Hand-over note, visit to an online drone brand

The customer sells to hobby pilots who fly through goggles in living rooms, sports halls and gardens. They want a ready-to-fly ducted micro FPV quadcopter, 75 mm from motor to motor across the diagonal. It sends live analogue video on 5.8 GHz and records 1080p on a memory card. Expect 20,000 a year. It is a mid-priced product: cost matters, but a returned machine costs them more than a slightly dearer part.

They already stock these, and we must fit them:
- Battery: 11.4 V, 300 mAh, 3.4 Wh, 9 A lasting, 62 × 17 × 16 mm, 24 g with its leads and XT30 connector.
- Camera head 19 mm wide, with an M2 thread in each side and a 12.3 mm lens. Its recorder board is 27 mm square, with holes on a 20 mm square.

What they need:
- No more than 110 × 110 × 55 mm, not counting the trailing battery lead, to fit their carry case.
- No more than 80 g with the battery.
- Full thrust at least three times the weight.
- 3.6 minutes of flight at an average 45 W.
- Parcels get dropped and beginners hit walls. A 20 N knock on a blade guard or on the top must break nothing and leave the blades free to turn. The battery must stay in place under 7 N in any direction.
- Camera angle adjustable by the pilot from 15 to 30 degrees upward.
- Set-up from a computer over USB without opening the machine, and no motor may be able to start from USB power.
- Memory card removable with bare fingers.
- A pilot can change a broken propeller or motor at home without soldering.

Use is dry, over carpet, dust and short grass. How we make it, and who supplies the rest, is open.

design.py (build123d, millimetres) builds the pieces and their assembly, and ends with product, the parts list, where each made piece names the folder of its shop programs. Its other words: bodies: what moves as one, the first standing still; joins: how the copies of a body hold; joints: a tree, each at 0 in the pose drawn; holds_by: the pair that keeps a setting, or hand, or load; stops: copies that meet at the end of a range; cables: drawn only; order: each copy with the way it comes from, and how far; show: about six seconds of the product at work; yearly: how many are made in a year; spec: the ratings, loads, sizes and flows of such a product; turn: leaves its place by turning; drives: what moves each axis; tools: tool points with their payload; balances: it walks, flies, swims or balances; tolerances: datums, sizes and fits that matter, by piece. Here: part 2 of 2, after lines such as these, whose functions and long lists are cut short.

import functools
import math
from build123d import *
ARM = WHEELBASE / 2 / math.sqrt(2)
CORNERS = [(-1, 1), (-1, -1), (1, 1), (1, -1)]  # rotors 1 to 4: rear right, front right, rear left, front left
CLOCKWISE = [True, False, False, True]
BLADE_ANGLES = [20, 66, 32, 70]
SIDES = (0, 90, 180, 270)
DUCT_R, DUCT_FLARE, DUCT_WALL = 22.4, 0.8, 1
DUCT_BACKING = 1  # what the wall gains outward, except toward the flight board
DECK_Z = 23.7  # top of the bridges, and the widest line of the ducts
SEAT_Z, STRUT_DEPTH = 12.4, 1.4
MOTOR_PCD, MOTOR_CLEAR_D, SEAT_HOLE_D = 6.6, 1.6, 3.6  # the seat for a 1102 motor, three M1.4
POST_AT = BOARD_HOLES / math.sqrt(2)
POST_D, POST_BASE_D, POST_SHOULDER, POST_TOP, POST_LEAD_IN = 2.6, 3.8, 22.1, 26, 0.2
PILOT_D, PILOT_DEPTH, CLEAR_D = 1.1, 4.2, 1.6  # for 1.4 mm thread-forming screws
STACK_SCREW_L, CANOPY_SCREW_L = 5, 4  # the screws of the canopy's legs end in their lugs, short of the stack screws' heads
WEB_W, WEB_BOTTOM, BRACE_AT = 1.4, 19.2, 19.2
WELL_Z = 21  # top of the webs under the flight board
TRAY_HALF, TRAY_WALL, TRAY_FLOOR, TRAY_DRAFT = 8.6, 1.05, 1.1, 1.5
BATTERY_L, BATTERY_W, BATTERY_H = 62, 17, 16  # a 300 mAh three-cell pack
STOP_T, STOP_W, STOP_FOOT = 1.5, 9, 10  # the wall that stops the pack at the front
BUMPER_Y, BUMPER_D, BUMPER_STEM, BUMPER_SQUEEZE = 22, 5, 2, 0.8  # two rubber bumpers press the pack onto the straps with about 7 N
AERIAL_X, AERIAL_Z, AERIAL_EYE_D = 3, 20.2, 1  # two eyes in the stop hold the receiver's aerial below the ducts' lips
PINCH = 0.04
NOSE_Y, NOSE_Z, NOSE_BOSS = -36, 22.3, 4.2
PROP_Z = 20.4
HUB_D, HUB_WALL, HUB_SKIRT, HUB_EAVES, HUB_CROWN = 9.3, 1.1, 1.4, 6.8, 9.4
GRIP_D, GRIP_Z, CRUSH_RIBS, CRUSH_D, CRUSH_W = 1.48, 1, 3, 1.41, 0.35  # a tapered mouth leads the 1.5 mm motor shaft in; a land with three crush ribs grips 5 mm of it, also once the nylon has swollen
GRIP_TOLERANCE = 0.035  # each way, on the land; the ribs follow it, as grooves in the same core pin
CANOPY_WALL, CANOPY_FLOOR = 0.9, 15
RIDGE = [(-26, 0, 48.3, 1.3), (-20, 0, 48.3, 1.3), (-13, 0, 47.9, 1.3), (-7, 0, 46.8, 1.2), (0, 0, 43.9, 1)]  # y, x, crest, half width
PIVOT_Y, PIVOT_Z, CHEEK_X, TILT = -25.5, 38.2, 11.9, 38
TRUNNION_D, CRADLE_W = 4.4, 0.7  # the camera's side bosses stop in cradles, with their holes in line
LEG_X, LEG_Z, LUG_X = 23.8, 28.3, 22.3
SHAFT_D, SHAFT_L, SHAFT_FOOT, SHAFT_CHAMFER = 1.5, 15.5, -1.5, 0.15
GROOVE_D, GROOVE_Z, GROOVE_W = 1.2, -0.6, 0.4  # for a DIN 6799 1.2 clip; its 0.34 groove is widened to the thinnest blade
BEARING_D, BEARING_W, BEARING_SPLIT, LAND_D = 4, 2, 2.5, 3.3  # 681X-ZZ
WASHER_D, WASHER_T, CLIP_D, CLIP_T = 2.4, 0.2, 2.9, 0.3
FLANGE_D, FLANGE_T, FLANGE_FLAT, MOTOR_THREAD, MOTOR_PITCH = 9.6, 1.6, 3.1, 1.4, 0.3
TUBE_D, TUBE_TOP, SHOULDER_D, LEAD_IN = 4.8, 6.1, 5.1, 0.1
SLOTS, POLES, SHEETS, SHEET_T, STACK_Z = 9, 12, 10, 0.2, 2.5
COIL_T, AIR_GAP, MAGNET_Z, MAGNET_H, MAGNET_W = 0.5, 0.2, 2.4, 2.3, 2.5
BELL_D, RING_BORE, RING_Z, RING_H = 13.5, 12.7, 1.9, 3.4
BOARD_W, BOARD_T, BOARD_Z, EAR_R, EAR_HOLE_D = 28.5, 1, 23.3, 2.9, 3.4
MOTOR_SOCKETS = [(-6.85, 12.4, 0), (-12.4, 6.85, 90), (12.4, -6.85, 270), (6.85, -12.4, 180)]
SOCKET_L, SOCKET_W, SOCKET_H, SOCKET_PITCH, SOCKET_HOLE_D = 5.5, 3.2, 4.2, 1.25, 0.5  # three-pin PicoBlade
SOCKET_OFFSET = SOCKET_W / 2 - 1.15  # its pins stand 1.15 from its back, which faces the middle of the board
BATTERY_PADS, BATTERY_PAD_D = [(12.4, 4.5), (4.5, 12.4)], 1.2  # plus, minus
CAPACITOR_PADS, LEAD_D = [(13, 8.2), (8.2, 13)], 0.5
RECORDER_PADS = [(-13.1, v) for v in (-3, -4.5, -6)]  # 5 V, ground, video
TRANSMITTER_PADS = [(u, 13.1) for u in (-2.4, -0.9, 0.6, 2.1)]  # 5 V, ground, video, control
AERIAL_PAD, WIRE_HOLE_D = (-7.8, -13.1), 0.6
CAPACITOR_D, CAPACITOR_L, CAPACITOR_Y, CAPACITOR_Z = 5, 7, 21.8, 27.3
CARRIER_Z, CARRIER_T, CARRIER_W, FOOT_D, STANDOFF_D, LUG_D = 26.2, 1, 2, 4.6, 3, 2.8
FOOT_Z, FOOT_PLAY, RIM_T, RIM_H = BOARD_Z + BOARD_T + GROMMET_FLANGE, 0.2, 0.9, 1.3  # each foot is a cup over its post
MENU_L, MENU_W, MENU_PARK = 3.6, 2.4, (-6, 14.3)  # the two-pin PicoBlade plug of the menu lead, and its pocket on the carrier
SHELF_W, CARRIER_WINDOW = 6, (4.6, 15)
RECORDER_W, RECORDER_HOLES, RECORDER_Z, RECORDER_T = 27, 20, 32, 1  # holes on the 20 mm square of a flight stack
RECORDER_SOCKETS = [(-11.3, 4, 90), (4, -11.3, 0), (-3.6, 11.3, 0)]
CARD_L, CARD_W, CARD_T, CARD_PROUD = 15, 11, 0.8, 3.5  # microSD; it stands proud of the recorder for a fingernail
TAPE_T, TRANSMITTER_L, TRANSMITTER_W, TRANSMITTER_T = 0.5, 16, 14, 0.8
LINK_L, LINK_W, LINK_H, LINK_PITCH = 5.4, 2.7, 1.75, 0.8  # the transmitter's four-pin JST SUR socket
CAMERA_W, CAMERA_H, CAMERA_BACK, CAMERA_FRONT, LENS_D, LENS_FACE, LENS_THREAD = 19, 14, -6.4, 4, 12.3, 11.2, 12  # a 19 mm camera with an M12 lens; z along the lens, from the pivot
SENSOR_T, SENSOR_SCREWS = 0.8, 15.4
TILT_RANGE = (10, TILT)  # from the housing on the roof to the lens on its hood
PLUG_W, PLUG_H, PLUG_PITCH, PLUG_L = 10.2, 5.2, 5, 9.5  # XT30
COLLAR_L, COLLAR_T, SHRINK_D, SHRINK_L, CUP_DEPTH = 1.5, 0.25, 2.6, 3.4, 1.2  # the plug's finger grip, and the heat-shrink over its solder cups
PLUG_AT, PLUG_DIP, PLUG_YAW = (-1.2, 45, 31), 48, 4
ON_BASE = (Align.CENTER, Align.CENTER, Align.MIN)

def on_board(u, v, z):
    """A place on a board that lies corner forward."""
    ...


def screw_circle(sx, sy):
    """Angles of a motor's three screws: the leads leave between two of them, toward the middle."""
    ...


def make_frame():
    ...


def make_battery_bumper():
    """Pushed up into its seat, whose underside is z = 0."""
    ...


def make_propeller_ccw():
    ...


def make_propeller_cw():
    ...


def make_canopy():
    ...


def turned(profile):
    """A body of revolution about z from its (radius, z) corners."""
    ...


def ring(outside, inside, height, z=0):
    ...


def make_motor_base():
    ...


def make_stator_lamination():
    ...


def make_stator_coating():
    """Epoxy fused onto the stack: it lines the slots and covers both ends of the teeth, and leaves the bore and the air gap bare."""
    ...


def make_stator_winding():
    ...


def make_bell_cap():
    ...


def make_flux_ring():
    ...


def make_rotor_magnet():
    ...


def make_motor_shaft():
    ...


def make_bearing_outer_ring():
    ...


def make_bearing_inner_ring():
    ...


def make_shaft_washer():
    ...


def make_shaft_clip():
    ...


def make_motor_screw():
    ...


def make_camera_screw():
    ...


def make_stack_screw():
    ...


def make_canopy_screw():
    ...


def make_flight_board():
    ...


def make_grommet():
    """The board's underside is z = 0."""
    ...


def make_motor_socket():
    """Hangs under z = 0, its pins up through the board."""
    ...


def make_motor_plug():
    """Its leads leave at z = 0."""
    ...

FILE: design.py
def bent_wire(points, d, radius):
    with BuildPart() as wire:
        with BuildLine() as path:
            FilletPolyline(*points, radius=radius)
        with BuildSketch(Plane(path.line @ 0, z_dir=path.line % 0)):
            Circle(d / 2)
        sweep(path=path.line)
    return wire.part


def make_capacitor():
    """Lies along y, its leads bent round the rear post and down into the board."""
    with BuildPart() as capacitor:
        with BuildSketch(Plane.XZ.offset(-CAPACITOR_Y)):
            with Locations((0, CAPACITOR_Z)):
                Circle(CAPACITOR_D / 2)
        extrude(amount=-CAPACITOR_L)
        fillet(capacitor.edges().filter_by(GeomType.CIRCLE), 0.4)
        for pad in CAPACITOR_PADS:
            foot = on_board(*pad, BOARD_Z - 0.3)
            side = math.copysign(1, foot.X)
            add(bent_wire([foot, (foot.X, foot.Y, CAPACITOR_Z), (foot.X, CAPACITOR_Y - 2.2, CAPACITOR_Z), (side, CAPACITOR_Y - 0.6, CAPACITOR_Z), (side, CAPACITOR_Y + 1, CAPACITOR_Z)], LEAD_D, 0.6))
    return capacitor.part


def make_receiver_aerial():
    """A quarter wave of 2.4 GHz. It runs forward between the ducts, under the inner bridge, and through both eyes of the pack's stop."""
    foot, over, front = on_board(*AERIAL_PAD, BOARD_Z + BOARD_T + 0.3), WELL_Z + 0.6, -BATTERY_L / 2 - STOP_T - 1.1
    with BuildPart() as aerial:
        add(bent_wire([foot, (foot.X, foot.Y, over), (AERIAL_X, -BUMPER_Y - 2, over), (AERIAL_X, -BUMPER_Y - 3.6, AERIAL_Z), (AERIAL_X, front, AERIAL_Z), (-AERIAL_X, front, AERIAL_Z),
                       (-AERIAL_X, front + 5, AERIAL_Z)], LEAD_D, 0.9))
    return aerial.part


# ================================================================ recorder, transmitter and their carrier
def carrier_lug(side):
    """The hole for a leg's screw."""
    with BuildPart() as hole:
        with BuildSketch(Plane.YZ.offset(side * LUG_X)):
            with Locations((0, LEG_Z)):
                Circle(PILOT_D / 2)
        extrude(amount=-side * (LUG_X - POST_AT - 1.45))
    return hole.part


def make_recorder_carrier():
    top, reach = CARRIER_Z + CARRIER_T, RECORDER_HOLES / math.sqrt(2)
    with BuildPart() as carrier:
        with BuildSketch(Plane.XY.offset(CARRIER_Z)):
            Rectangle(RECORDER_HOLES + CARRIER_W, RECORDER_HOLES + CARRIER_W, rotation=45)
            with PolarLocations((SHELF_W + CARRIER_WINDOW[0]) / 2, 2, 135):  # the transmitter's shelf stays between two windows
                RectangleRounded(*CARRIER_WINDOW, 2, mode=Mode.SUBTRACT)
            with PolarLocations((reach + POST_AT) / 2 - 0.2, 4):
                SlotOverall(POST_AT - reach + FOOT_D + 0.4, FOOT_D)
            with GridLocations(2 * LUG_X - 3, 0, 2, 1):
                Rectangle(3, LUG_D)
        extrude(amount=CARRIER_T)
        with Locations((0, 0, FOOT_Z)), PolarLocations(POST_AT, 4):
            cup = (POST_D + FOOT_PLAY) / 2
            add(turned([(cup + POST_LEAD_IN, 0), (FOOT_D / 2 - 0.1, 0), (FOOT_D / 2 - 0.05, CARRIER_Z - FOOT_Z), (0, CARRIER_Z - FOOT_Z), (0, POST_TOP - FOOT_Z), (cup, POST_TOP - FOOT_Z), (cup, POST_LEAD_IN)]))
        # a rim from standoff to standoff, and the pocket in which the menu plug is parked
        with BuildSketch(Plane.XY.offset(top)):
            Rectangle(RECORDER_HOLES + RIM_T, RECORDER_HOLES + RIM_T, rotation=45)
            Rectangle(RECORDER_HOLES - RIM_T, RECORDER_HOLES - RIM_T, rotation=45, mode=Mode.SUBTRACT)
        extrude(amount=RIM_H, taper=2)
        park = Plane.XY.offset(CARRIER_Z).rotated((0, 0, 45))
        with BuildSketch(park):
            with Locations((MENU_PARK[0], (MENU_PARK[1] + RECORDER_HOLES / 2) / 2)):
                Rectangle(MENU_L, MENU_PARK[1] - RECORDER_HOLES / 2)
        extrude(amount=CARRIER_T)
        with BuildSketch(park):
            with Locations(MENU_PARK):
                RectangleRounded(MENU_L + 2 * RIM_T, MENU_W + 2 * RIM_T, RIM_T)
        extrude(amount=CARRIER_T + RIM_H)
        with BuildSketch(park):
            with Locations(MENU_PARK):
                Rectangle(MENU_L, MENU_W - PINCH)
        extrude(amount=CARRIER_T + RIM_H, mode=Mode.SUBTRACT)
        with Locations((0, 0, top)), PolarLocations(reach, 4):
            Cone(STANDOFF_D / 2 + 0.1, STANDOFF_D / 2, RECORDER_Z - top, align=ON_BASE)
        for side in (1, -1):
            with BuildSketch(Plane.YZ.offset(side * LUG_X)):
                with Locations((0, LEG_Z)):
                    Circle(LUG_D / 2)
                    Rectangle(LUG_D, LEG_Z - top, align=(Align.CENTER, Align.MAX))
            extrude(amount=-side * (LUG_X - POST_AT - 1.45))
            add(carrier_lug(side), mode=Mode.SUBTRACT)
        with Locations((0, 0, RECORDER_Z)), PolarLocations(reach, 4):
            Hole(PILOT_D / 2, PILOT_DEPTH + 0.4)
        with Locations((0, 0, top)), PolarLocations(POST_AT, 4):
            Hole(CLEAR_D / 2, top - POST_TOP)
    return carrier.part


def make_recorder_board():
    with BuildPart() as board:
        with BuildSketch():
            RectangleRounded(RECORDER_W, RECORDER_W, 2.5)
            with GridLocations(RECORDER_HOLES, RECORDER_HOLES, 2, 2):
                Circle(0.9, mode=Mode.SUBTRACT)
        extrude(amount=RECORDER_T)
        # memory and supply underneath, beside the card's socket; video processor, flash, microphone and buttons on top
        for x, y, length, width, height in ((4.5, 0, 11, 11, 1.2), (0, 5, 10, 5, -1), (-10, 0, 3, 3, -1.2), (10, -2, 3, 4, -1), (-4, -10.6, 5, 4, 0.9), (3.6, 10.5, 3.8, 2.8, 1.1), (-11, -4, 2.6, 3, 1.3)):
            with BuildSketch(Plane.XY.offset(RECORDER_T * (height > 0))):
                with Locations((x, y)):
                    Rectangle(length, width)
            extrude(amount=height)
    return board.part


def make_card_socket():
    with BuildPart() as socket:
        Box(CARD_L - CARD_PROUD + 0.3, CARD_W + 1.2, 1.6, align=(Align.MIN, Align.CENTER, Align.MIN))
        with Locations((0.6, 0, 0.5)):
            Box(CARD_L, CARD_W, CARD_T - PINCH, align=(Align.MIN, Align.CENTER, Align.MIN), mode=Mode.SUBTRACT)
    return socket.part


def make_memory_card():
    with BuildPart() as card:
        with BuildSketch():
            Polygon((0, -CARD_W / 2), (CARD_L, -CARD_W / 2), (CARD_L, CARD_W / 2), (6.4, CARD_W / 2), (5, CARD_W / 2 - 1.3), (0, CARD_W / 2 - 1.3), align=None)
        extrude(amount=CARD_T)
        with Locations((CARD_L, 0, CARD_T)):
            Box(1, CARD_W, 0.2, align=(Align.MAX, Align.CENTER, Align.MIN))  # ridge for the nail
    return card.part


def make_recorder_socket():
    """A 1.25 mm socket and its plug as one block, leads on top"""
    with BuildPart() as socket:
        Box(6.4, 3.4, 2.4, align=ON_BASE)
        Box(5.2, 2.4, 3.2, align=ON_BASE)
    return socket.part


def make_camera_socket():
    """The socket of the camera's cable, at both of its ends."""
    with BuildPart() as socket:
        Box(9, 2.6, 1.5, align=ON_BASE)
    return socket.part


def make_foam_tape():
    with BuildPart() as tape:
        Box(TRANSMITTER_W, SHELF_W, TAPE_T, align=ON_BASE)
    return tape.part


def make_video_transmitter():
    with BuildPart() as transmitter:
        with BuildSketch():
            RectangleRounded(TRANSMITTER_W, TRANSMITTER_L, 1)
        extrude(amount=TRANSMITTER_T)
        with BuildSketch(Plane.XY.offset(TRANSMITTER_T)):
            with Locations((-1.5, -1.5)):
                RectangleRounded(9, 10.5, 0.5)  # screening can
        extrude(amount=1.5)
        with Locations((5.2, 4.4, TRANSMITTER_T)):
            Cylinder(0.8, 0.9, align=ON_BASE)  # U.FL socket
    return transmitter.part


def link_tongue(grow):
    """The plug's part that lies in the socket; its rib is the key."""
    with BuildPart() as tongue:
        with BuildSketch(Plane.XZ):
            with Locations((0, LINK_H / 2)):
                Rectangle(LINK_L - 1.2, LINK_H - 0.7 + grow)
            with Locations((LINK_PITCH, LINK_H - 0.35)):
                Rectangle(0.6, 0.4)
        extrude(amount=LINK_W - 0.7)
    return tongue.part


def make_transmitter_socket():
    """Its mouth is y = 0."""
    with BuildPart() as socket:
        Box(LINK_L, LINK_W, LINK_H, align=(Align.CENTER, Align.MAX, Align.MIN))
        add(link_tongue(0), mode=Mode.SUBTRACT)
    return socket.part


def make_transmitter_plug():
    with BuildPart() as plug:
        add(link_tongue(PINCH))
        with Locations((0, 0, LINK_H / 2)):
            Box(LINK_L - 0.4, 1, LINK_H - 0.3, align=(Align.CENTER, Align.MIN, Align.CENTER))
    return plug.part


TRANSMITTER_Z = CARRIER_Z + CARRIER_T + TAPE_T
AERIAL_ROOT, AERIAL_TIP = Vector(3, 35.5, 35.2), Vector(5.3, 44.5, 36.4)


def make_video_aerial():
    plug = on_board(5.2, 4.4, TRANSMITTER_Z + TRANSMITTER_T)
    way = (AERIAL_TIP - AERIAL_ROOT).normalized()
    with BuildPart() as aerial:
        add(bent_wire([plug + Vector(0, 0, 1.2), (2.9, 11, plug.Z + 1.2), (2.9, 16, plug.Z + 2.2), (1, 24, 34), AERIAL_ROOT - way * 5, AERIAL_ROOT - way * 2], 1.1, 3.3))
        with Locations(plug + Vector(0, 0, 0.2)):
            Cylinder(1.1, 1.7, align=ON_BASE)
            Cylinder(0.8, 0.7, align=ON_BASE, mode=Mode.SUBTRACT)
        with Locations(Plane(AERIAL_ROOT, z_dir=-way)):
            Cylinder(0.9, 2.4, align=ON_BASE)
    return aerial.part


def make_aerial_sleeve():
    with BuildPart() as sleeve:
        Cylinder(0.95, (AERIAL_TIP - AERIAL_ROOT).length, align=ON_BASE)
        fillet(sleeve.edges().sort_by(Axis.Z)[-1], 0.4)
    return sleeve.part


def make_menu_plug():
    with BuildPart() as plug:
        Box(MENU_L, MENU_W, 3.9, align=ON_BASE)
        chamfer(plug.edges().group_by(Axis.Z)[-1], 0.25)
        Box(MENU_L + 0.7, MENU_W + 0.4, 0.7, align=ON_BASE)
        with Locations((0, 0, 3.9)), GridLocations(SOCKET_PITCH, 0, 2, 1):
            Hole(0.3, 2)
    return plug.part


# ================================================================ camera
def make_camera_housing():
    with BuildPart() as housing:
        with BuildSketch(Plane.XY.offset(CAMERA_BACK)):
            RectangleRounded(CAMERA_W - 0.6, CAMERA_H, 2.5)
        extrude(amount=3.2)
        with Locations((0, 0, CAMERA_BACK)):
            Cylinder(LENS_THREAD / 2 + 0.7, CAMERA_FRONT - CAMERA_BACK, align=ON_BASE)
        with BuildSketch(Plane.YZ):
            with Locations((0, -1.5)):
                SlotOverall(TRUNNION_D + 3, TRUNNION_D, rotation=90)
        extrude(amount=CAMERA_W / 2, both=True)
        with Locations((0, 0, CAMERA_BACK)):
            Cylinder(LENS_THREAD / 2, CAMERA_FRONT - CAMERA_BACK, align=ON_BASE, mode=Mode.SUBTRACT)
        for side in (1, -1):
            with Locations(Plane.YZ.offset(side * (CAMERA_W / 2 - 1.6))):
                Cylinder(1, 3.2, mode=Mode.SUBTRACT)
        with Locations((0, 0, CAMERA_BACK)), GridLocations(SENSOR_SCREWS, 0, 2, 1):
            Cylinder(MOTOR_THREAD / 2, 3.2, align=ON_BASE, mode=Mode.SUBTRACT)
    return housing.part


def make_sensor_board():
    with BuildPart() as board:
        with BuildSketch():
            RectangleRounded(CAMERA_W - 0.6, CAMERA_H, 2.5)
            with GridLocations(SENSOR_SCREWS, 0, 2, 1):
                Circle(MOTOR_CLEAR_D / 2, mode=Mode.SUBTRACT)
        extrude(amount=-SENSOR_T)
        Box(7, 6, 0.8, align=ON_BASE)  # 1/2.7 inch sensor
    return board.part


def make_lens_barrel():
    r, thread = LENS_D / 2, LENS_THREAD / 2
    with BuildPart() as barrel:
        add(turned([(2.5, -2), (thread, -2), (thread, 7), (r, 7.4), (r, LENS_FACE - 0.4), (r - 0.4, LENS_FACE), (r - 1, LENS_FACE), (r - 1.3, LENS_FACE - 0.5),
                    (2.2, LENS_FACE - 0.3), (1.9, LENS_FACE - 0.7), (1.9, LENS_FACE - 2), (1.2, LENS_FACE - 2)]))
    return barrel.part


def make_lens_glass():
    with BuildPart() as glass:
        with BuildSketch(Plane.XZ):
            with BuildLine():
                Polyline((0, 1.9), (0, 0), (1.9, 0), (1.9, 1.2))
                RadiusArc((1.9, 1.2), (0, 1.9), -3)
            make_face()
        revolve(axis=Axis.Z)
    return glass.part


def make_lens_lock_ring():
    with BuildPart() as lock:
        add(ring(LENS_THREAD + 1.6, LENS_THREAD, 1.2))
    return lock.part


# ================================================================ supply
def make_battery():
    with BuildPart() as battery:
        with BuildSketch(Plane.XZ):
            with Locations((0, BATTERY_H / 2)):
                RectangleRounded(BATTERY_W, BATTERY_H, 2.6)
        extrude(amount=BATTERY_L / 2, both=True)
        fillet([e for face in battery.faces().filter_by(Axis.Y) for e in face.edges()], 1.5)
    return battery.part


def make_balance_plug():
    """JST XH, four poles."""
    with BuildPart() as plug:
        Box(10.7, 4, 5.7, align=ON_BASE)
        Box(12.3, 4.4, 0.9, align=ON_BASE)
        with Locations((0, 0, 5.7)), GridLocations(2.5, 0, 4, 1):
            Box(1, 1, 6, mode=Mode.SUBTRACT)
    return plug.part


def plug_plan(inset):
    """The XT30's keyed outline: square at plus, round at minus."""
    with BuildSketch() as plan:
        Rectangle(PLUG_W - 2 * inset, PLUG_H - 2 * inset)
        fillet(plan.vertices().group_by(Axis.X)[0], 2.3 - inset)
        fillet(plan.vertices().group_by(Axis.X)[-1], 0.7 - inset / 2)
    return plan.sketch


def make_xt30_plug():
    with BuildPart() as plug:
        extrude(plug_plan(0), PLUG_L)
        extrude(plug_plan(-COLLAR_T), COLLAR_L)
        extrude(Plane.XY.offset(3.5) * plug_plan(0.6), PLUG_L, mode=Mode.SUBTRACT)
        extrude(plug_plan(0.6), CUP_DEPTH, mode=Mode.SUBTRACT)
        with GridLocations(PLUG_PITCH, 0, 2, 1):
            Cylinder(1, PLUG_L, align=ON_BASE, mode=Mode.SUBTRACT)
    return plug.part


def make_xt30_pin():
    with BuildPart() as pin:
        add(turned([(0, -0.8), (1, -0.8), (1, 7.2), (0.6, 7.8), (0, 7.8)]))
    return pin.part


def make_heat_shrink():
    with BuildPart() as tube:
        add(ring(SHRINK_D, 2 - PINCH / 2, SHRINK_L, CUP_DEPTH - SHRINK_L))
    return tube.part


def make_xt30_socket():
    """The pack's half of the XT30"""
    with BuildPart() as socket:
        extrude(Plane.XY.offset(3.5) * plug_plan(0.6 - PINCH / 2), PLUG_L - 3.5)
        extrude(Plane.XY.offset(PLUG_L) * plug_plan(0), 4)
        with GridLocations(PLUG_PITCH, 0, 2, 1):
            Cylinder(1.3, PLUG_L + 4, align=ON_BASE, mode=Mode.SUBTRACT)
    return socket.part


def make_xt30_sleeve():
    with BuildPart() as sleeve:
        add(turned([(1, 3.7), (1.3, 3.7), (1.3, PLUG_L + 4.8), (0, PLUG_L + 4.8), (0, 8.5), (1, 8.5)]))
    return sleeve.part


# ================================================================ places
MOTORS = [Pos(sx * ARM, sy * ARM, SEAT_Z) * Rot(0, 0, screw_circle(sx, sy)[0]) for sx, sy in CORNERS]
PROPELLERS = [Pos(sx * ARM, sy * ARM, PROP_Z) * Rot(0, 0, angle) for (sx, sy), angle in zip(CORNERS, BLADE_ANGLES)]
BOARD, RECORDER = (Pos(0, 0, z) * Rot(0, 0, 45) for z in (BOARD_Z, RECORDER_Z))
ON_RECORDER = RECORDER * Pos(0, 0, RECORDER_T)
SOCKETS = [BOARD * Pos(u, v, 0) * Rot(0, 0, angle) * Pos(0, SOCKET_OFFSET, 0) for u, v, angle in MOTOR_SOCKETS]
MOTOR_PLUGS = [socket * Pos(0, 0, -SOCKET_H - 1.1) for socket in SOCKETS]
RECORDER_PLUGS = [ON_RECORDER * Pos(u, v, 0) * Rot(0, 0, angle) for u, v, angle in RECORDER_SOCKETS]
CAMERA = Pos(0, PIVOT_Y, PIVOT_Z) * Rot(90 - TILT, 0, 0)
CAMERA_SOCKETS = [ON_RECORDER * Pos(-4.2, 0, 0) * Rot(0, 0, 90), CAMERA * Pos(0, 1.5, CAMERA_BACK - SENSOR_T) * Rot(180, 0, 0)]
TRANSMITTER = Pos(0, 0, TRANSMITTER_Z) * Rot(0, 0, 45)
PLUG = Pos(*PLUG_AT) * Rot(0, 0, PLUG_YAW) * Rot(-90 - PLUG_DIP, 0, 0)
POLE_PLACES = [PLUG * Pos(side * PLUG_PITCH / 2, 0, 0) for side in (1, -1)]
BALANCE_PLUG = Pos(0, BATTERY_L / 2 + 4, 4.6) * Rot(-90, 0, 0)
MENU_PLUG = Rot(0, 0, 45) * Pos(*MENU_PARK, CARRIER_Z + CARRIER_T + RIM_H + 0.7) * Rot(180, 0, 0)
LINK = TRANSMITTER * Pos(0, TRANSMITTER_L / 2, TRANSMITTER_T)
CARD = RECORDER * Rot(0, 0, -90) * Rot(180, 0, 0) * Pos(RECORDER_W / 2 + CARD_PROUD - CARD_L, 0, 0)  # slides out under the canopy's edge, to the front left

if __name__ == "__main__":
    cw, ccw, base, lamination, winding = make_propeller_cw(), make_propeller_ccw(), make_motor_base(), make_stator_lamination(), make_stator_winding()
    cap, flux_ring, magnet, shaft, washer, clip = make_bell_cap(), make_flux_ring(), make_rotor_magnet(), make_motor_shaft(), make_shaft_washer(), make_shaft_clip()
    outer_ring, inner_ring, grommet, motor_socket, motor_plug = make_bearing_outer_ring(), make_bearing_inner_ring(), make_grommet(), make_motor_socket(), make_motor_plug()
    motor_screw, camera_screw, stack_screw, canopy_screw = make_motor_screw(), make_camera_screw(), make_stack_screw(), make_canopy_screw()
    recorder_socket, camera_socket, pin, sleeve, bumper = make_recorder_socket(), make_camera_socket(), make_xt30_pin(), make_xt30_sleeve(), make_battery_bumper()
    coating = make_stator_coating()
    assembly = Compound(children=[
        make_frame(),  # Frame-1
        make_canopy(),  # Canopy-1
        make_recorder_carrier(),  # Recorder carrier-1
        *[place * cw for place, hand in zip(PROPELLERS, CLOCKWISE) if hand],  # Propeller CW
        *[place * ccw for place, hand in zip(PROPELLERS, CLOCKWISE) if not hand],  # Propeller CCW
        *[motor * base for motor in MOTORS],  # Motor base
        *[motor * Pos(0, 0, STACK_Z + k * SHEET_T) * lamination for motor in MOTORS for k in range(SHEETS)],  # Stator lamination
        *[motor * Pos(0, 0, STACK_Z) * coating for motor in MOTORS],  # Stator coating
        *[motor * winding for motor in MOTORS],  # Stator winding
        *[motor * Pos(0, 0, z) * outer_ring for motor in MOTORS for z in (0, TUBE_TOP - BEARING_W)],  # Bearing outer ring
        *[motor * Pos(0, 0, z) * inner_ring for motor in MOTORS for z in (0, TUBE_TOP - BEARING_W)],  # Bearing inner ring
        *[motor * shaft for motor in MOTORS],  # Motor shaft
        *[motor * Pos(0, 0, RING_Z + RING_H) * cap for motor in MOTORS],  # Bell cap
        *[motor * Pos(0, 0, RING_Z) * flux_ring for motor in MOTORS],  # Flux ring
        *[motor * Rot(0, 0, 360 / POLES * k) * Pos(0, 0, MAGNET_Z) * magnet for motor in MOTORS for k in range(POLES)],  # Rotor magnet
        *[motor * Pos(0, 0, z) * washer for motor in MOTORS for z in (-WASHER_T, TUBE_TOP)],  # Shaft washer
        *[motor * Pos(0, 0, GROOVE_Z + 0.05) * clip for motor in MOTORS],  # Shaft clip
        *[motor * Rot(0, 0, 120 * k) * Pos(MOTOR_PCD / 2, 0, -STRUT_DEPTH) * Rot(180, 0, 0) * motor_screw for motor in MOTORS for k in range(3)],  # Motor screw
        BOARD * make_flight_board(),  # Flight board-1
        *[Rot(0, 0, side) * Pos(POST_AT, 0, BOARD_Z) * grommet for side in SIDES],  # Grommet
        *[place * motor_socket for place in SOCKETS],  # Motor socket
        *[place * motor_plug for place in MOTOR_PLUGS],  # Motor plug
        make_capacitor(),  # Capacitor-1
        make_receiver_aerial(),  # Receiver aerial-1
        *[Rot(0, 0, side) * Pos(POST_AT, 0, CARRIER_Z + CARRIER_T) * stack_screw for side in SIDES],  # Stack screw
        TRANSMITTER * Pos(0, 0, -TAPE_T) * make_foam_tape(),  # Foam tape-1
        TRANSMITTER * make_video_transmitter(),  # Video transmitter-1
        LINK * make_transmitter_socket(),  # Transmitter socket-1
        LINK * make_transmitter_plug(),  # Transmitter plug-1
        make_video_aerial(),  # Video aerial-1
        Plane(AERIAL_ROOT, z_dir=AERIAL_TIP - AERIAL_ROOT).location * make_aerial_sleeve(),  # Aerial sleeve-1
        RECORDER * make_recorder_board(),  # Recorder board-1
        CARD * Pos(-0.6, 0, 0) * make_card_socket(),  # Card socket-1
        CARD * Pos(0, 0, 0.5) * make_memory_card(),  # Memory card-1
        *[place * recorder_socket for place in RECORDER_PLUGS],  # Recorder socket
        CAMERA_SOCKETS[0] * camera_socket,  # Recorder cable socket-1
        *[ON_RECORDER * Rot(0, 0, side) * Pos(RECORDER_HOLES / 2, RECORDER_HOLES / 2, 0) * stack_screw for side in SIDES],  # Stack screw
        MENU_PLUG * make_menu_plug(),  # Menu plug-1
        CAMERA * make_camera_housing(),  # Camera housing-1
        CAMERA * Pos(0, 0, CAMERA_BACK) * make_sensor_board(),  # Camera sensor board-1
        *[CAMERA * Pos(side * SENSOR_SCREWS / 2, 0, CAMERA_BACK - SENSOR_T) * Rot(180, 0, 0) * motor_screw for side in (1, -1)],  # Sensor screw
        CAMERA_SOCKETS[1] * camera_socket,  # Camera cable socket-1
        CAMERA * make_lens_barrel(),  # Lens barrel-1
        CAMERA * Pos(0, 0, LENS_FACE - 2) * make_lens_glass(),  # Lens glass-1
        CAMERA * Pos(0, 0, CAMERA_FRONT) * make_lens_lock_ring(),  # Lens lock ring-1
        *[Pos(side * CHEEK_X, PIVOT_Y, PIVOT_Z) * Rot(0, side * 90, 0) * camera_screw for side in (1, -1)],  # Camera screw
        *[Pos(side * LEG_X, 0, LEG_Z) * Rot(0, side * 90, 0) * canopy_screw for side in (1, -1)],  # Canopy screw
        Pos(0, NOSE_Y - CANOPY_WALL, NOSE_Z) * Rot(90, 0, 0) * canopy_screw,  # Canopy screw-3
        *[Pos(0, side * BUMPER_Y, WEB_BOTTOM) * bumper for side in (1, -1)],  # Battery bumper
        Pos(0, 0, TRAY_FLOOR) * make_battery(),  # Battery-1
        BALANCE_PLUG * make_balance_plug(),  # Balance plug-1
        PLUG * make_xt30_plug(),  # XT30 plug-1
        *[place * pin for place in POLE_PLACES],  # XT30 pin
        POLE_PLACES[0] * make_heat_shrink(),  # Plus heat-shrink-1
        POLE_PLACES[1] * make_heat_shrink(),  # Minus heat-shrink-1
        PLUG * make_xt30_socket(),  # XT30 socket-1
        *[place * sleeve for place in POLE_PLACES],  # XT30 sleeve
    ])


# ================================================================ cables
def spot(place, *point):
    return (place * Pos(*point)).position


def cable(d, colour, way, moving=0):
    """A cable along (point, direction) pairs. Its last `moving` points tilt with the camera."""
    digits = lambda v: [round(c, 2) for c in v]
    return {"d": d, "finish": f"{colour} plastic",
            "through": [["camera" if k >= len(way) - moving else "frame", digits(p), digits(w.normalized())] for k, (p, w) in enumerate(way)]}


def rounded_way(d, *corners):
    """Straight runs, rounded at each corner to the least bend radius of a cable."""
    corners, radius = [Vector(p) for p in corners], BEND * d
    way = [(corners[0], corners[1] - corners[0])]
    for before, corner, after in zip(corners, corners[1:], corners[2:]):
        into, out = (corner - before).normalized(), (after - corner).normalized()
        half = math.radians(into.get_angle(out) / 2)
        way += [(corner - into * radius * math.tan(half), into), (corner + (out - into).normalized() * radius * (1 / math.cos(half) - 1), into + out), (corner + out * radius * math.tan(half), out)]
    return [*way, (corners[-1], corners[-1] - corners[-2])]


def lead(d, colour, *corners):
    return cable(d, colour, rounded_way(d, *corners))


def motor_leads(k):
    """Three wires from the winding: side by side under the spinning bell, twisted under the duct, and side by side again up into the plug."""
    (sx, sy), d, pitch, flat, loose = CORNERS[k], 0.85, 8.5, 6.2, 9
    start, end, row = spot(MOTORS[k], -4.9, 0, 0.6), MOTOR_PLUGS[k].position, MOTOR_PLUGS[k].x_axis.direction
    path = FilletPolyline(start, (sx * 20.8, sy * 20.8, start.Z), (end.X, end.Y, start.Z), end, radius=4.2).wire()
    wires, up = [], Vector(UP)
    for phase in (-1, 0, 1):
        way = [(path @ share + up.cross(path % share) * d * phase, path % share) for share in (0, 2 / path.length)]
        for step in range(round((path.length - flat - loose) / pitch * 4) + 1):
            share, turn = (flat + step * pitch / 4) / path.length, math.radians(90 * step - 90 + 120 * phase)
            along = path % share
            radial = up.cross(along) * math.cos(turn) + up * math.sin(turn)
            way.append((path @ share + radial * d * 0.58, along + along.cross(radial) * d * 0.58 * math.tau / pitch))
        wires.append(way)
    wires.sort(key=lambda way: way[-1][0].dot(row))
    bend = 1 - 3.4 / path.length
    return [cable(d, "red" if CLOCKWISE[k] else "black", [*way, (path @ bend + row * n * SOCKET_PITCH, path % bend), (end + row * n * SOCKET_PITCH, up)]) for n, way in enumerate(wires, -1)]


def menu_lead(colour, side):
    """Loops out of the right shoulder's vent and back in to its parked plug, with no slack that could reach a rotor."""
    (u, v, z), radius, drift, pin = (-7.15, 12.6 + side * 0.45, 40.1), 2.25, 0.15, side * SOCKET_PITCH / 2
    loop = [(on_board(u + radius * math.cos(a), v + drift * (a - 1), z + radius * math.sin(a)), on_board(-math.sin(a), drift / radius, math.cos(a))) for a in map(math.radians, range(20, 201, 45))]
    return cable(0.7, colour, [(spot(RECORDER_PLUGS[2], pin, 0, 3.2), Vector(UP)), *loop, (spot(MENU_PLUG, pin, 0, -4), Vector(DOWN)), (spot(MENU_PLUG, pin, 0, 0), Vector(DOWN))])


BEND = 3.1  # diameters
UP, DOWN, BOARD_TOP, PLUG_WAY = (0, 0, 1), (0, 0, -1), BOARD_Z + BOARD_T, PLUG.z_axis.direction
battery_leads = [lead(1.8, colour, on_board(*pad, BOARD_TOP), on_board(*pad, 29.9), (side * 3.8 - 0.4, 29, 30.8), spot(pole, 0, 0, -5), spot(pole, 0, 0, -0.8))
                 for colour, side, pad, pole in zip(("red", "black"), (1, -1), BATTERY_PADS, POLE_PLACES)]
pack_leads = [lead(1.8, colour, spot(pole, 0, 0, PLUG_L + 4.8), spot(pole, 0, 0, PLUG_L + 10.4), (side * 1.6 - 2, 51, 6.5), (side * 1.2 - 2, 38, 13.5), (side * 1.2 - 2, BATTERY_L / 2, 13.5))
              for colour, side, pole in zip(("red", "black"), (1, -1), POLE_PLACES)]
balance_leads = [lead(0.9, colour, (x, BATTERY_L / 2, 4.6), spot(BALANCE_PLUG, x, 0, 0)) for colour, x in zip(("black", "white", "white", "red"), (-3.75, -1.25, 1.25, 3.75))]
recorder_leads = [lead(0.7, colour, on_board(*pad, BOARD_TOP), on_board(*pad, BOARD_TOP + 1.6), spot(RECORDER_PLUGS[0], x, 4.8, -1.4), spot(RECORDER_PLUGS[0], x, 4.8, 5.8),
                       spot(RECORDER_PLUGS[0], x, 0, 5.8), spot(RECORDER_PLUGS[0], x, 0, 3.2))
                  for colour, pad, x in zip(("red", "black", "yellow"), RECORDER_PADS, (SOCKET_PITCH, 0, -SOCKET_PITCH))]

transmitter_leads = [lead(0.6, colour, on_board(*pad, BOARD_TOP), on_board(*pad, BOARD_TOP + 1.4), spot(LINK, LINK_PITCH * (k - 1.5), pad[1] - TRANSMITTER_L / 2, LINK_H / 2),
                          spot(LINK, LINK_PITCH * (k - 1.5), 1, LINK_H / 2))
                     for k, (colour, pad) in enumerate(zip(("red", "black", "yellow", "blue"), TRANSMITTER_PADS))]
# the camera's cable loops back under the roof: slack for the tilt, and for lifting the canopy to unplug it
camera_loop = rounded_way(1.5, spot(CAMERA_SOCKETS[0], 0, 0, 1.5), spot(CAMERA_SOCKETS[0], 0, 0, 6.4), (-3.6, 7, 39.2), (7.4, 7, 39.2), (4.4, -7, 42.8))
camera_cable = cable(1.5, "white", [*camera_loop, (spot(CAMERA_SOCKETS[1], 0, -1.3, 0.75), CAMERA_SOCKETS[1].y_axis.direction)], moving=1)
menu_leads = [menu_lead(colour, side) for colour, side in (("#1fa87a", -1), ("black", 1))]


# ================================================================ product
def copies(name, motor, each):
    return [f"{name}-{motor * each + k + 1}" for k in range(each)]


def put(names, way=None, travel=12, **more):
    return {"put": [names] if isinstance(names, str) else names, **({"from": [round(c, 3) for c in way], "travel": travel} if way else {}), **more}


PROP_LIFT = SEAT_Z + SHAFT_FOOT + SHAFT_L - PROP_Z + 0.2
PROPELLER_COPIES = ["Propeller CW-1", "Propeller CCW-1", "Propeller CCW-2", "Propeller CW-2"]
CAMERA_COPIES = ["Camera housing-1", "Camera sensor board-1", "Sensor screw-1", "Sensor screw-2", "Camera cable socket-1", "Lens barrel-1", "Lens glass-1", "Lens lock ring-1"]
RECORDER_COPIES = ["Recorder board-1", "Card socket-1", "Recorder cable socket-1", *copies("Recorder socket", 0, 3)]
bodies, joins, joints, drives, motor_steps = {"frame": ["Frame-1"], "camera": [*CAMERA_COPIES, "Camera screw-1", "Camera screw-2"]}, [], [], [], []
for k, (sx, sy) in enumerate(CORNERS):
    n = k + 1
    base_n, shaft_n, cap_n, ring_n, coating_n, winding_n, clip_n = (f"{name}-{n}" for name in ("Motor base", "Motor shaft", "Bell cap", "Flux ring", "Stator coating", "Stator winding", "Shaft clip"))
    sheets, magnets = copies("Stator lamination", k, SHEETS), copies("Rotor magnet", k, POLES)
    outers, inners, washers = (copies(name, k, 2) for name in ("Bearing outer ring", "Bearing inner ring", "Shaft washer"))
    bodies[f"rotor {n}"] = [shaft_n, cap_n, ring_n, *magnets, *inners, *washers, clip_n, PROPELLER_COPIES[k]]
    # the propeller and the cap are pressed on the shaft, but it is only a close push fit in the inner rings, and the bell pulls out once the clip is off
    # the sheets are stacked on a keyed mandrel, coated and wound, and the finished stator is glued on the base; a press with a depth stop sets the shaft in the cap
    joins += [*([name, base_n, "press"] for name in outers), *([name, shaft_n, "press"] for name in inners), *([name, other, "glue"] for name in sheets for other in (base_n, coating_n)), [winding_n, coating_n, "glue"],
              [cap_n, shaft_n, "press"], [ring_n, cap_n, "press"], [ring_n, cap_n, "glue"], *([name, ring_n, "glue"] for name in magnets), [clip_n, shaft_n, "snap"], [PROPELLER_COPIES[k], shaft_n, "press"],
              [f"Motor socket-{n}", "Flight board-1", "solder"], [f"Motor plug-{n}", f"Motor socket-{n}", "press"]]
    joints.append({"name": f"rotor {n}", "type": "hinge", "on": "frame", "moves": f"rotor {n}", "at": [sx * ARM, sy * ARM, SEAT_Z + TUBE_TOP / 2], "axis": [0, 0, -1 if CLOCKWISE[k] else 1]})
    # 36 turns a phase, 6 pole pairs and 3 uWb a tooth give 9000 KV, or 1.06 mN m an ampere: 2.5 A lasting, 5 A for seconds; about 60,000 rpm with the propeller on
    drives.append({"joint": f"rotor {n}", "by": [winding_n, ring_n], "rated": 0.0026, "peak": 0.0053, "speed": 360000})
    motor_steps += [{"group": f"bell {n}", "steps": [put(cap_n), put(shaft_n, UP, 12), put(ring_n, DOWN), put(magnets, DOWN)]},
                    {"group": f"stator {n}", "steps": [put(sheets[0]), *(put(name, UP) for name in sheets[1:]), put(coating_n, in_place="poured"), put(winding_n, in_place="wound")]},
                    {"group": f"motor {n}", "steps": [put(base_n), put([outers[0], inners[0]], DOWN), put([outers[1], inners[1]], UP), put(f"@stator {n}", UP),
                                                      put(washers[1], UP), put(f"@bell {n}", UP), put(washers[0], DOWN), put(clip_n, (sx, sy, 0), 8)]}]

BEARING = "ball bearing 681X-ZZ 1.5 x 4 x 2"
CAMERA_UNIT = "split HD camera head 19 mm, 1/2.7 inch 2 MP, 1.8 mm lens"
RECORDER_UNIT = "split HD recorder board 27 x 27, 1080p60, 5 V 380 mA"
TRANSMITTER_UNIT = "5.8 GHz 40-channel video transmitter 25 to 200 mW, 5 V 300 mA"
AERIAL_UNIT = "5.8 GHz sleeve dipole aerial with U.FL plug"
thread = lambda male, d, pitch, start, end: {"male": male, "d": d, "pitch": pitch, "from": start, "to": end}
bought = lambda name, finish, grams, **more: {"bought": name, "finish": finish, "grams": grams, **more}

product = {
    "name": "Ducted 75 mm FPV quadcopter drone with HD recorder",
    "yearly": 20000,
    "pieces": {
        "Frame": {"folder": "frame", "material": "PP", "finish": "#8c8b8a plastic"},
        "Canopy": {"folder": "canopy", "material": "PP", "finish": "#252628 plastic"},
        "Recorder carrier": {"folder": "recorder_carrier", "material": "PA6", "finish": "black plastic"},
        "Propeller CW": {"folder": "propeller_cw", "material": "PA6", "finish": "#ee3420 plastic"},
        "Propeller CCW": {"folder": "propeller_ccw", "material": "PA6", "finish": "#ee3420 plastic"},
        "Motor base": {"folder": "motor_base", "material": "aluminium 6061-T6", "finish": "black anodised",
                       "threads": [thread(False, MOTOR_THREAD, MOTOR_PITCH, [*p.position][:2] + [0], [*p.position][:2] + [FLANGE_T]) for p in PolarLocations(MOTOR_PCD / 2, 3)]},
        "Stator lamination": {"folder": "stator_lamination", "material": "electrical steel M270-35A", "finish": "steel"},
        "Bell cap": {"folder": "bell_cap", "material": "aluminium 6061-T6", "finish": "#b81c26 anodised"},
        "Flux ring": {"folder": "flux_ring", "material": "mild steel S235", "finish": "blackened steel"},
        "Motor shaft": {"folder": "motor_shaft", "material": "stainless steel 420", "finish": "stainless steel"},
        "Flight board": {"folder": "flight_board", "material": "FR4", "finish": "black plastic"},
        "Stator coating": bought("epoxy resin insulating coat, fused on 0.1 mm thick", "#2f6b4f plastic", 0.04, material="epoxy resin"),
        "Stator winding": bought("enamelled copper wire 0.22 mm, 12 turns a tooth in star, three-phase winding of the 1102 9000 KV sensorless brushless motor", "copper", 0.4, material="copper"),
        "Rotor magnet": bought("neodymium arc magnet N50H (120 C) 2.5 x 2.3 x 0.6", "nickel", 0.03),
        "Bearing outer ring": bought(BEARING, "steel", 0.08),
        "Bearing inner ring": bought(BEARING, "steel", 0.03),
        "Shaft washer": bought("brass shim washer 1.55 x 2.4 x 0.2", "brass", 0.005, material="brass C260"),
        "Shaft clip": bought("E-clip DIN 6799 size 1.2", "blackened steel", 0.01, material="spring steel", flexible=True),
        "Motor screw": bought("cross pan head screw M1.4 x 3, thread lock", "nickel", 0.06, threads=[thread(True, MOTOR_THREAD, MOTOR_PITCH, [0, 0, 0], [0, 0, -3])]),
        "Camera screw": bought("cross pan head screw M2 x 5, small head, nylon patch", "nickel", 0.16, threads=[thread(True, 2, 0.4, [0, 0, 0], [0, 0, -5])]),
        "Canopy screw": {"bought": f"TAPPING 1.4x{CANOPY_SCREW_L}", "finish": "nickel"},
        "Stack screw": {"bought": f"TAPPING 1.4x{STACK_SCREW_L}", "finish": "nickel"},
        "Grommet": bought("silicone damping grommet 2.6 x 4.6 x 3.7, 45 Shore A", "black rubber", 0.04, material="silicone"),
        "Motor socket": bought("PicoBlade 1.25 mm 3-pin upright header", "#e6e0c8 plastic", 0.08),
        "Motor plug": bought("PicoBlade 1.25 mm 3-pin plug", "white plastic", 0.05),
        "Capacitor": bought("electrolytic capacitor 100 uF 16 V, 5 x 7", "black plastic", 0.35),
        "Receiver aerial": bought("2.4 GHz wire aerial, 31 mm", "black plastic", 0.03),
        "Foam tape": bought("double-sided foam tape 0.5 mm", "black rubber", 0.03, material="foam"),
        "Video transmitter": bought(TRANSMITTER_UNIT, "#1d3550 plastic", 1.6),
        "Transmitter socket": bought(TRANSMITTER_UNIT, "#e6e0c8 plastic", 0.03),
        "Transmitter plug": bought("JST SUR 0.8 mm 4-pin plug", "white plastic", 0.02),
        "Video aerial": bought(AERIAL_UNIT, "black plastic", 0.3),
        "Aerial sleeve": bought(AERIAL_UNIT, "white plastic", 0.3),
        "Recorder board": bought(RECORDER_UNIT, "#17191a plastic", 5.2),
        "Card socket": bought(RECORDER_UNIT, "stainless steel", 0.6),
        "Recorder socket": bought(RECORDER_UNIT, "#e6e0c8 plastic", 0.12),
        "Recorder cable socket": bought(RECORDER_UNIT, "#e6e0c8 plastic", 0.1),
        "Memory card": bought("microSD card 32 GB", "black plastic", 0.25),
        "Menu plug": bought("PicoBlade 1.25 mm 2-pin plug", "white plastic", 0.04),
        "Camera housing": bought(CAMERA_UNIT, "#1b1c1e plastic", 1.5, threads=[
            thread(False, LENS_THREAD, 0.5, [0, 0, CAMERA_FRONT], [0, 0, CAMERA_BACK + 2]),  # M12 x 0.5 lens mount
            *(thread(False, 2, 0.4, [side * CAMERA_W / 2, 0, 0], [side * (CAMERA_W / 2 - 3.2), 0, 0]) for side in (1, -1)),
            *(thread(False, MOTOR_THREAD, MOTOR_PITCH, [side * SENSOR_SCREWS / 2, 0, CAMERA_BACK], [side * SENSOR_SCREWS / 2, 0, CAMERA_BACK + 3.2]) for side in (1, -1))]),
        "Sensor screw": bought(CAMERA_UNIT, "nickel", 0.06, threads=[thread(True, MOTOR_THREAD, MOTOR_PITCH, [0, 0, 0], [0, 0, -3])]),
        "Camera sensor board": bought(CAMERA_UNIT, "#4a4a2c plastic", 1),
        "Camera cable socket": bought(CAMERA_UNIT, "#e6e0c8 plastic", 0.1),
        "Lens barrel": bought(CAMERA_UNIT, "#2c2e30 plastic", 2.2, threads=[thread(True, LENS_THREAD, 0.5, [0, 0, 7], [0, 0, -2])]),
        "Lens glass": bought(CAMERA_UNIT, "#22243a plastic", 0.2, material="glass"),
        "Lens lock ring": bought(CAMERA_UNIT, "black plastic", 0.1, threads=[thread(False, LENS_THREAD, 0.5, [0, 0, 0], [0, 0, 1.2])]),
        "Battery": bought("LiHV battery pack 3S 11.4 V 0.3 Ah 3.4 Wh 30C", "#9b9ea4 plastic", 22.5),
        "Battery bumper": bought("push-in silicone bumper 5 x 3 for a 2 mm hole, 45 Shore A", "black rubber", 0.07, material="silicone"),
        "Balance plug": bought("JST XH 4-pin balance plug", "white plastic", 0.3),
        "XT30 plug": bought("XT30 male plug 15 A", "#e8c440 plastic", 0.35),
        "XT30 pin": bought("XT30 male plug 15 A", "gold", 0.2, material="brass C360"),
        "Plus heat-shrink": bought("heat-shrink tube 3 mm, red", "red plastic", 0.01),
        "Minus heat-shrink": bought("heat-shrink tube 3 mm, black", "black plastic", 0.01),
        "XT30 socket": bought("XT30 female socket 15 A", "#e8c440 plastic", 0.35),
        "XT30 sleeve": bought("XT30 female socket 15 A", "gold", 0.25, material="brass C360"),
    },
    # only its grip on the shaft holds and drives a propeller
    "tolerances": {f"Propeller {hand}": {"features": [{"at": [0, 0, HUB_CROWN / 2], "d": GRIP_D, "size": [-GRIP_TOLERANCE, GRIP_TOLERANCE]}]} for hand in ("CW", "CCW")},
    "bodies": bodies,
    # the aerial's U.FL plug snaps on, the card latches in its socket, and the tape sticks by its own adhesive
    "joins": [*joins, ["Capacitor-1", "Flight board-1", "solder"], ["Receiver aerial-1", "Flight board-1", "solder"],
              ["Foam tape-1", "Recorder carrier-1", "glue"], ["Video transmitter-1", "Foam tape-1", "glue"], ["Video aerial-1", "Video transmitter-1", "press"],
              *([name, "Recorder board-1", "solder"] for name in RECORDER_COPIES[1:]), ["Camera cable socket-1", "Camera sensor board-1", "solder"],
              ["Transmitter socket-1", "Video transmitter-1", "solder"], ["Transmitter plug-1", "Transmitter socket-1", "press"], ["Menu plug-1", "Recorder carrier-1", "press"],
              ["Memory card-1", "Card socket-1", "press"], ["XT30 socket-1", "XT30 plug-1", "press"],
              ["Plus heat-shrink-1", "XT30 pin-1", "press"], ["Minus heat-shrink-1", "XT30 pin-2", "press"]],
    "joints": [*joints, {"name": "camera tilt", "type": "hinge", "on": "frame", "moves": "camera", "at": [0, PIVOT_Y, PIVOT_Z], "axis": [-1, 0, 0],
                         "range": [TILT_RANGE[0] - TILT, TILT_RANGE[1] - TILT], "holds_by": ["Camera housing-1", "Canopy-1"]}],
    "stops": [{"joint": "camera tilt", "at": end - TILT, "between": [name, "Canopy-1"]} for end, name in zip(TILT_RANGE, ("Camera housing-1", "Lens barrel-1"))],
    "drives": drives,
    # it carries nothing but its own camera
    "tools": [{"on": "Lens glass-1", "at": [round(c, 2) for c in spot(CAMERA, 0, 0, LENS_FACE - 0.1)], "payload_kg": 0}],
    "balances": True,
    # Rails: pack 11.4 V (13 V full), 9 A lasting and 18 A in bursts, through the XT30 and 20 AWG leads to the flight board's shunt and its four bridges.
    #   Like all such packs it has no fuse or protection board: the flight board shows its volts and amperes to the pilot, and it is charged outside by its balance plug.
    #   5 V 1 A from the board's converter, on the pack only: recorder with camera 0.38 A, transmitter 0.3 A, and 0.2 A through a diode to the 3.3 V regulator.
    #   USB reaches only that regulator, 0.2 A through a diode of its own: recorder, transmitter and motors stay dead on the bench.
    #   3.3 V: controller, inertial sensor, display chip, receiver, the motors' controllers.
    # Motors 1 to 4: a sensorless controller and a bridge of six transistors each on the flight board (55 mOhm, chopped at 24 kHz), through three twisted 30 AWG leads
    #   and a 1.25 mm plug. No brakes, no encoders. As on all such boards no motor's own current is measured: its controller ramps the throttle and cuts a stalled motor,
    #   and the flight controller holds the four together to the pack's current by the shunt.
    # Camera: its cable to the recorder. Video: recorder, yellow lead, display chip, yellow lead, transmitter, aerial. The blue lead sets the transmitter, whose four leads end in a plug.
    # Menu: the green and black pair takes the camera's key pad on the bench, and its plug is parked on the carrier in flight. The recorder's third socket is spare.
    # Stop: the radio's arming switch and the receiver's failsafe cut the bridges; the XT30 is the only isolator.
    "cables": [*battery_leads, *pack_leads, *balance_leads, *(wire for k in range(4) for wire in motor_leads(k)), *recorder_leads, *transmitter_leads, camera_cable, *menu_leads],
    "order": [
        *motor_steps,
        {"group": "flight board", "steps": [put("Flight board-1"), put(copies("Motor socket", 0, 4), DOWN), put("Capacitor-1", UP), put(copies("Grommet", 0, 4), UP)]},
        {"group": "head", "steps": [put("Canopy-1"), put(CAMERA_COPIES, path=[[round(c, 1) for c in CAMERA.z_axis.direction * -7], [0, 0, -25]]),
                                    put("Camera screw-1", (1, 0, 0)), put("Camera screw-2", (-1, 0, 0))]},
        put("Frame-1"),
        put(copies("Battery bumper", 0, 2), DOWN),
        *(step for k in range(4) for step in (put(f"@motor {k + 1}", UP, 20), put(copies("Motor screw", k, 3), DOWN))),
        put("@flight board", UP),
        put("Receiver aerial-1", in_place="threaded"),
        put(copies("Motor plug", 0, 4), DOWN, 20),
        put("Recorder carrier-1", UP),
        put(copies("Stack screw", 0, 4), UP),
        put("Foam tape-1", UP),
        put(["Video transmitter-1", "Transmitter socket-1"], UP),
        put("Transmitter plug-1", path=[[round(c, 1) for c in LINK.y_axis.direction * 2.2], [0, 0, 10]]),
        put(["Video aerial-1", "Aerial sleeve-1"], UP),
        put("Menu plug-1", UP),
        put(RECORDER_COPIES, UP),
        put(copies("Stack screw", 1, 4), UP),
        put("@head", UP, 32),
        put("Canopy screw-1", (1, 0, 0)),
        put("Canopy screw-2", (-1, 0, 0)),
        put("Canopy screw-3", (0, -1, 0)),
        put("Memory card-1", (1, -1, 0), 16),
        # a propeller lifts off its shaft and leaves outward; a front one first turns two blades astride the canopy
        *(put(name, path=[[0, 0, PROP_LIFT], [sx * 20, sy * 20, 0]], **({"turn": {"at": [sx * ARM, sy * ARM, PROP_Z], "axis": UP, "angle": 45 - angle}} if sy < 0 else {}))
          for name, (sx, sy), angle in zip(PROPELLER_COPIES, CORNERS, BLADE_ANGLES)),
        # the XT30 plug is soldered on with the flight board, and its socket and the balance plug come on the pack's leads; they are only laid in place here
        put("Battery-1", (0, 1, 0), 82),
        put("Balance plug-1", (0, 1, 0), 20),
        put(["XT30 plug-1", *copies("XT30 pin", 0, 2)], (0, 1, 0), 20),
        put(["Plus heat-shrink-1", "Minus heat-shrink-1"], -PLUG_WAY, 4),
        put(["XT30 socket-1", *copies("XT30 sleeve", 0, 2)], PLUG_WAY),
    ],
    "show": [{"move": {"camera tilt": TILT_RANGE[0] + 2 - TILT}, "seconds": 1}, {"move": {"camera tilt": -8}, "seconds": 0.8},
             {"light": True, "move": {f"rotor {n}": 540 for n in (1, 2, 3, 4)}, "seconds": 1.4},
             {"move": {f"rotor {n}": 3600 for n in (1, 2, 3, 4)}, "seconds": 3, "steady": True}],
    "spec": {"size": [None, 100, 50], "grams": 74, "volts": 11.4, "watts": 45, "run_hours": 0.06, "rpm": 60000,
             # full thrust of a rotor, and a knock of 30 times the weight: the pack in its tray, a duct, the canopy
             "loads": [{"on": "Motor base-1", "newtons": 0.6, "way": UP}, {"on": "Battery-1", "newtons": 7, "way": DOWN},
                       {"on": "Frame-1", "newtons": 20, "way": [-0.707, 0.707, 0], "at": [round(c, 1) for c in Vector(ARM, -ARM, DECK_Z) + Vector(DUCT_R + DUCT_BACKING, 0).rotate(Axis.Z, -45)]},
                       {"on": "Canopy-1", "newtons": 20, "way": DOWN, "at": [0, RIDGE[2][0], RIDGE[2][2]]}]},
}
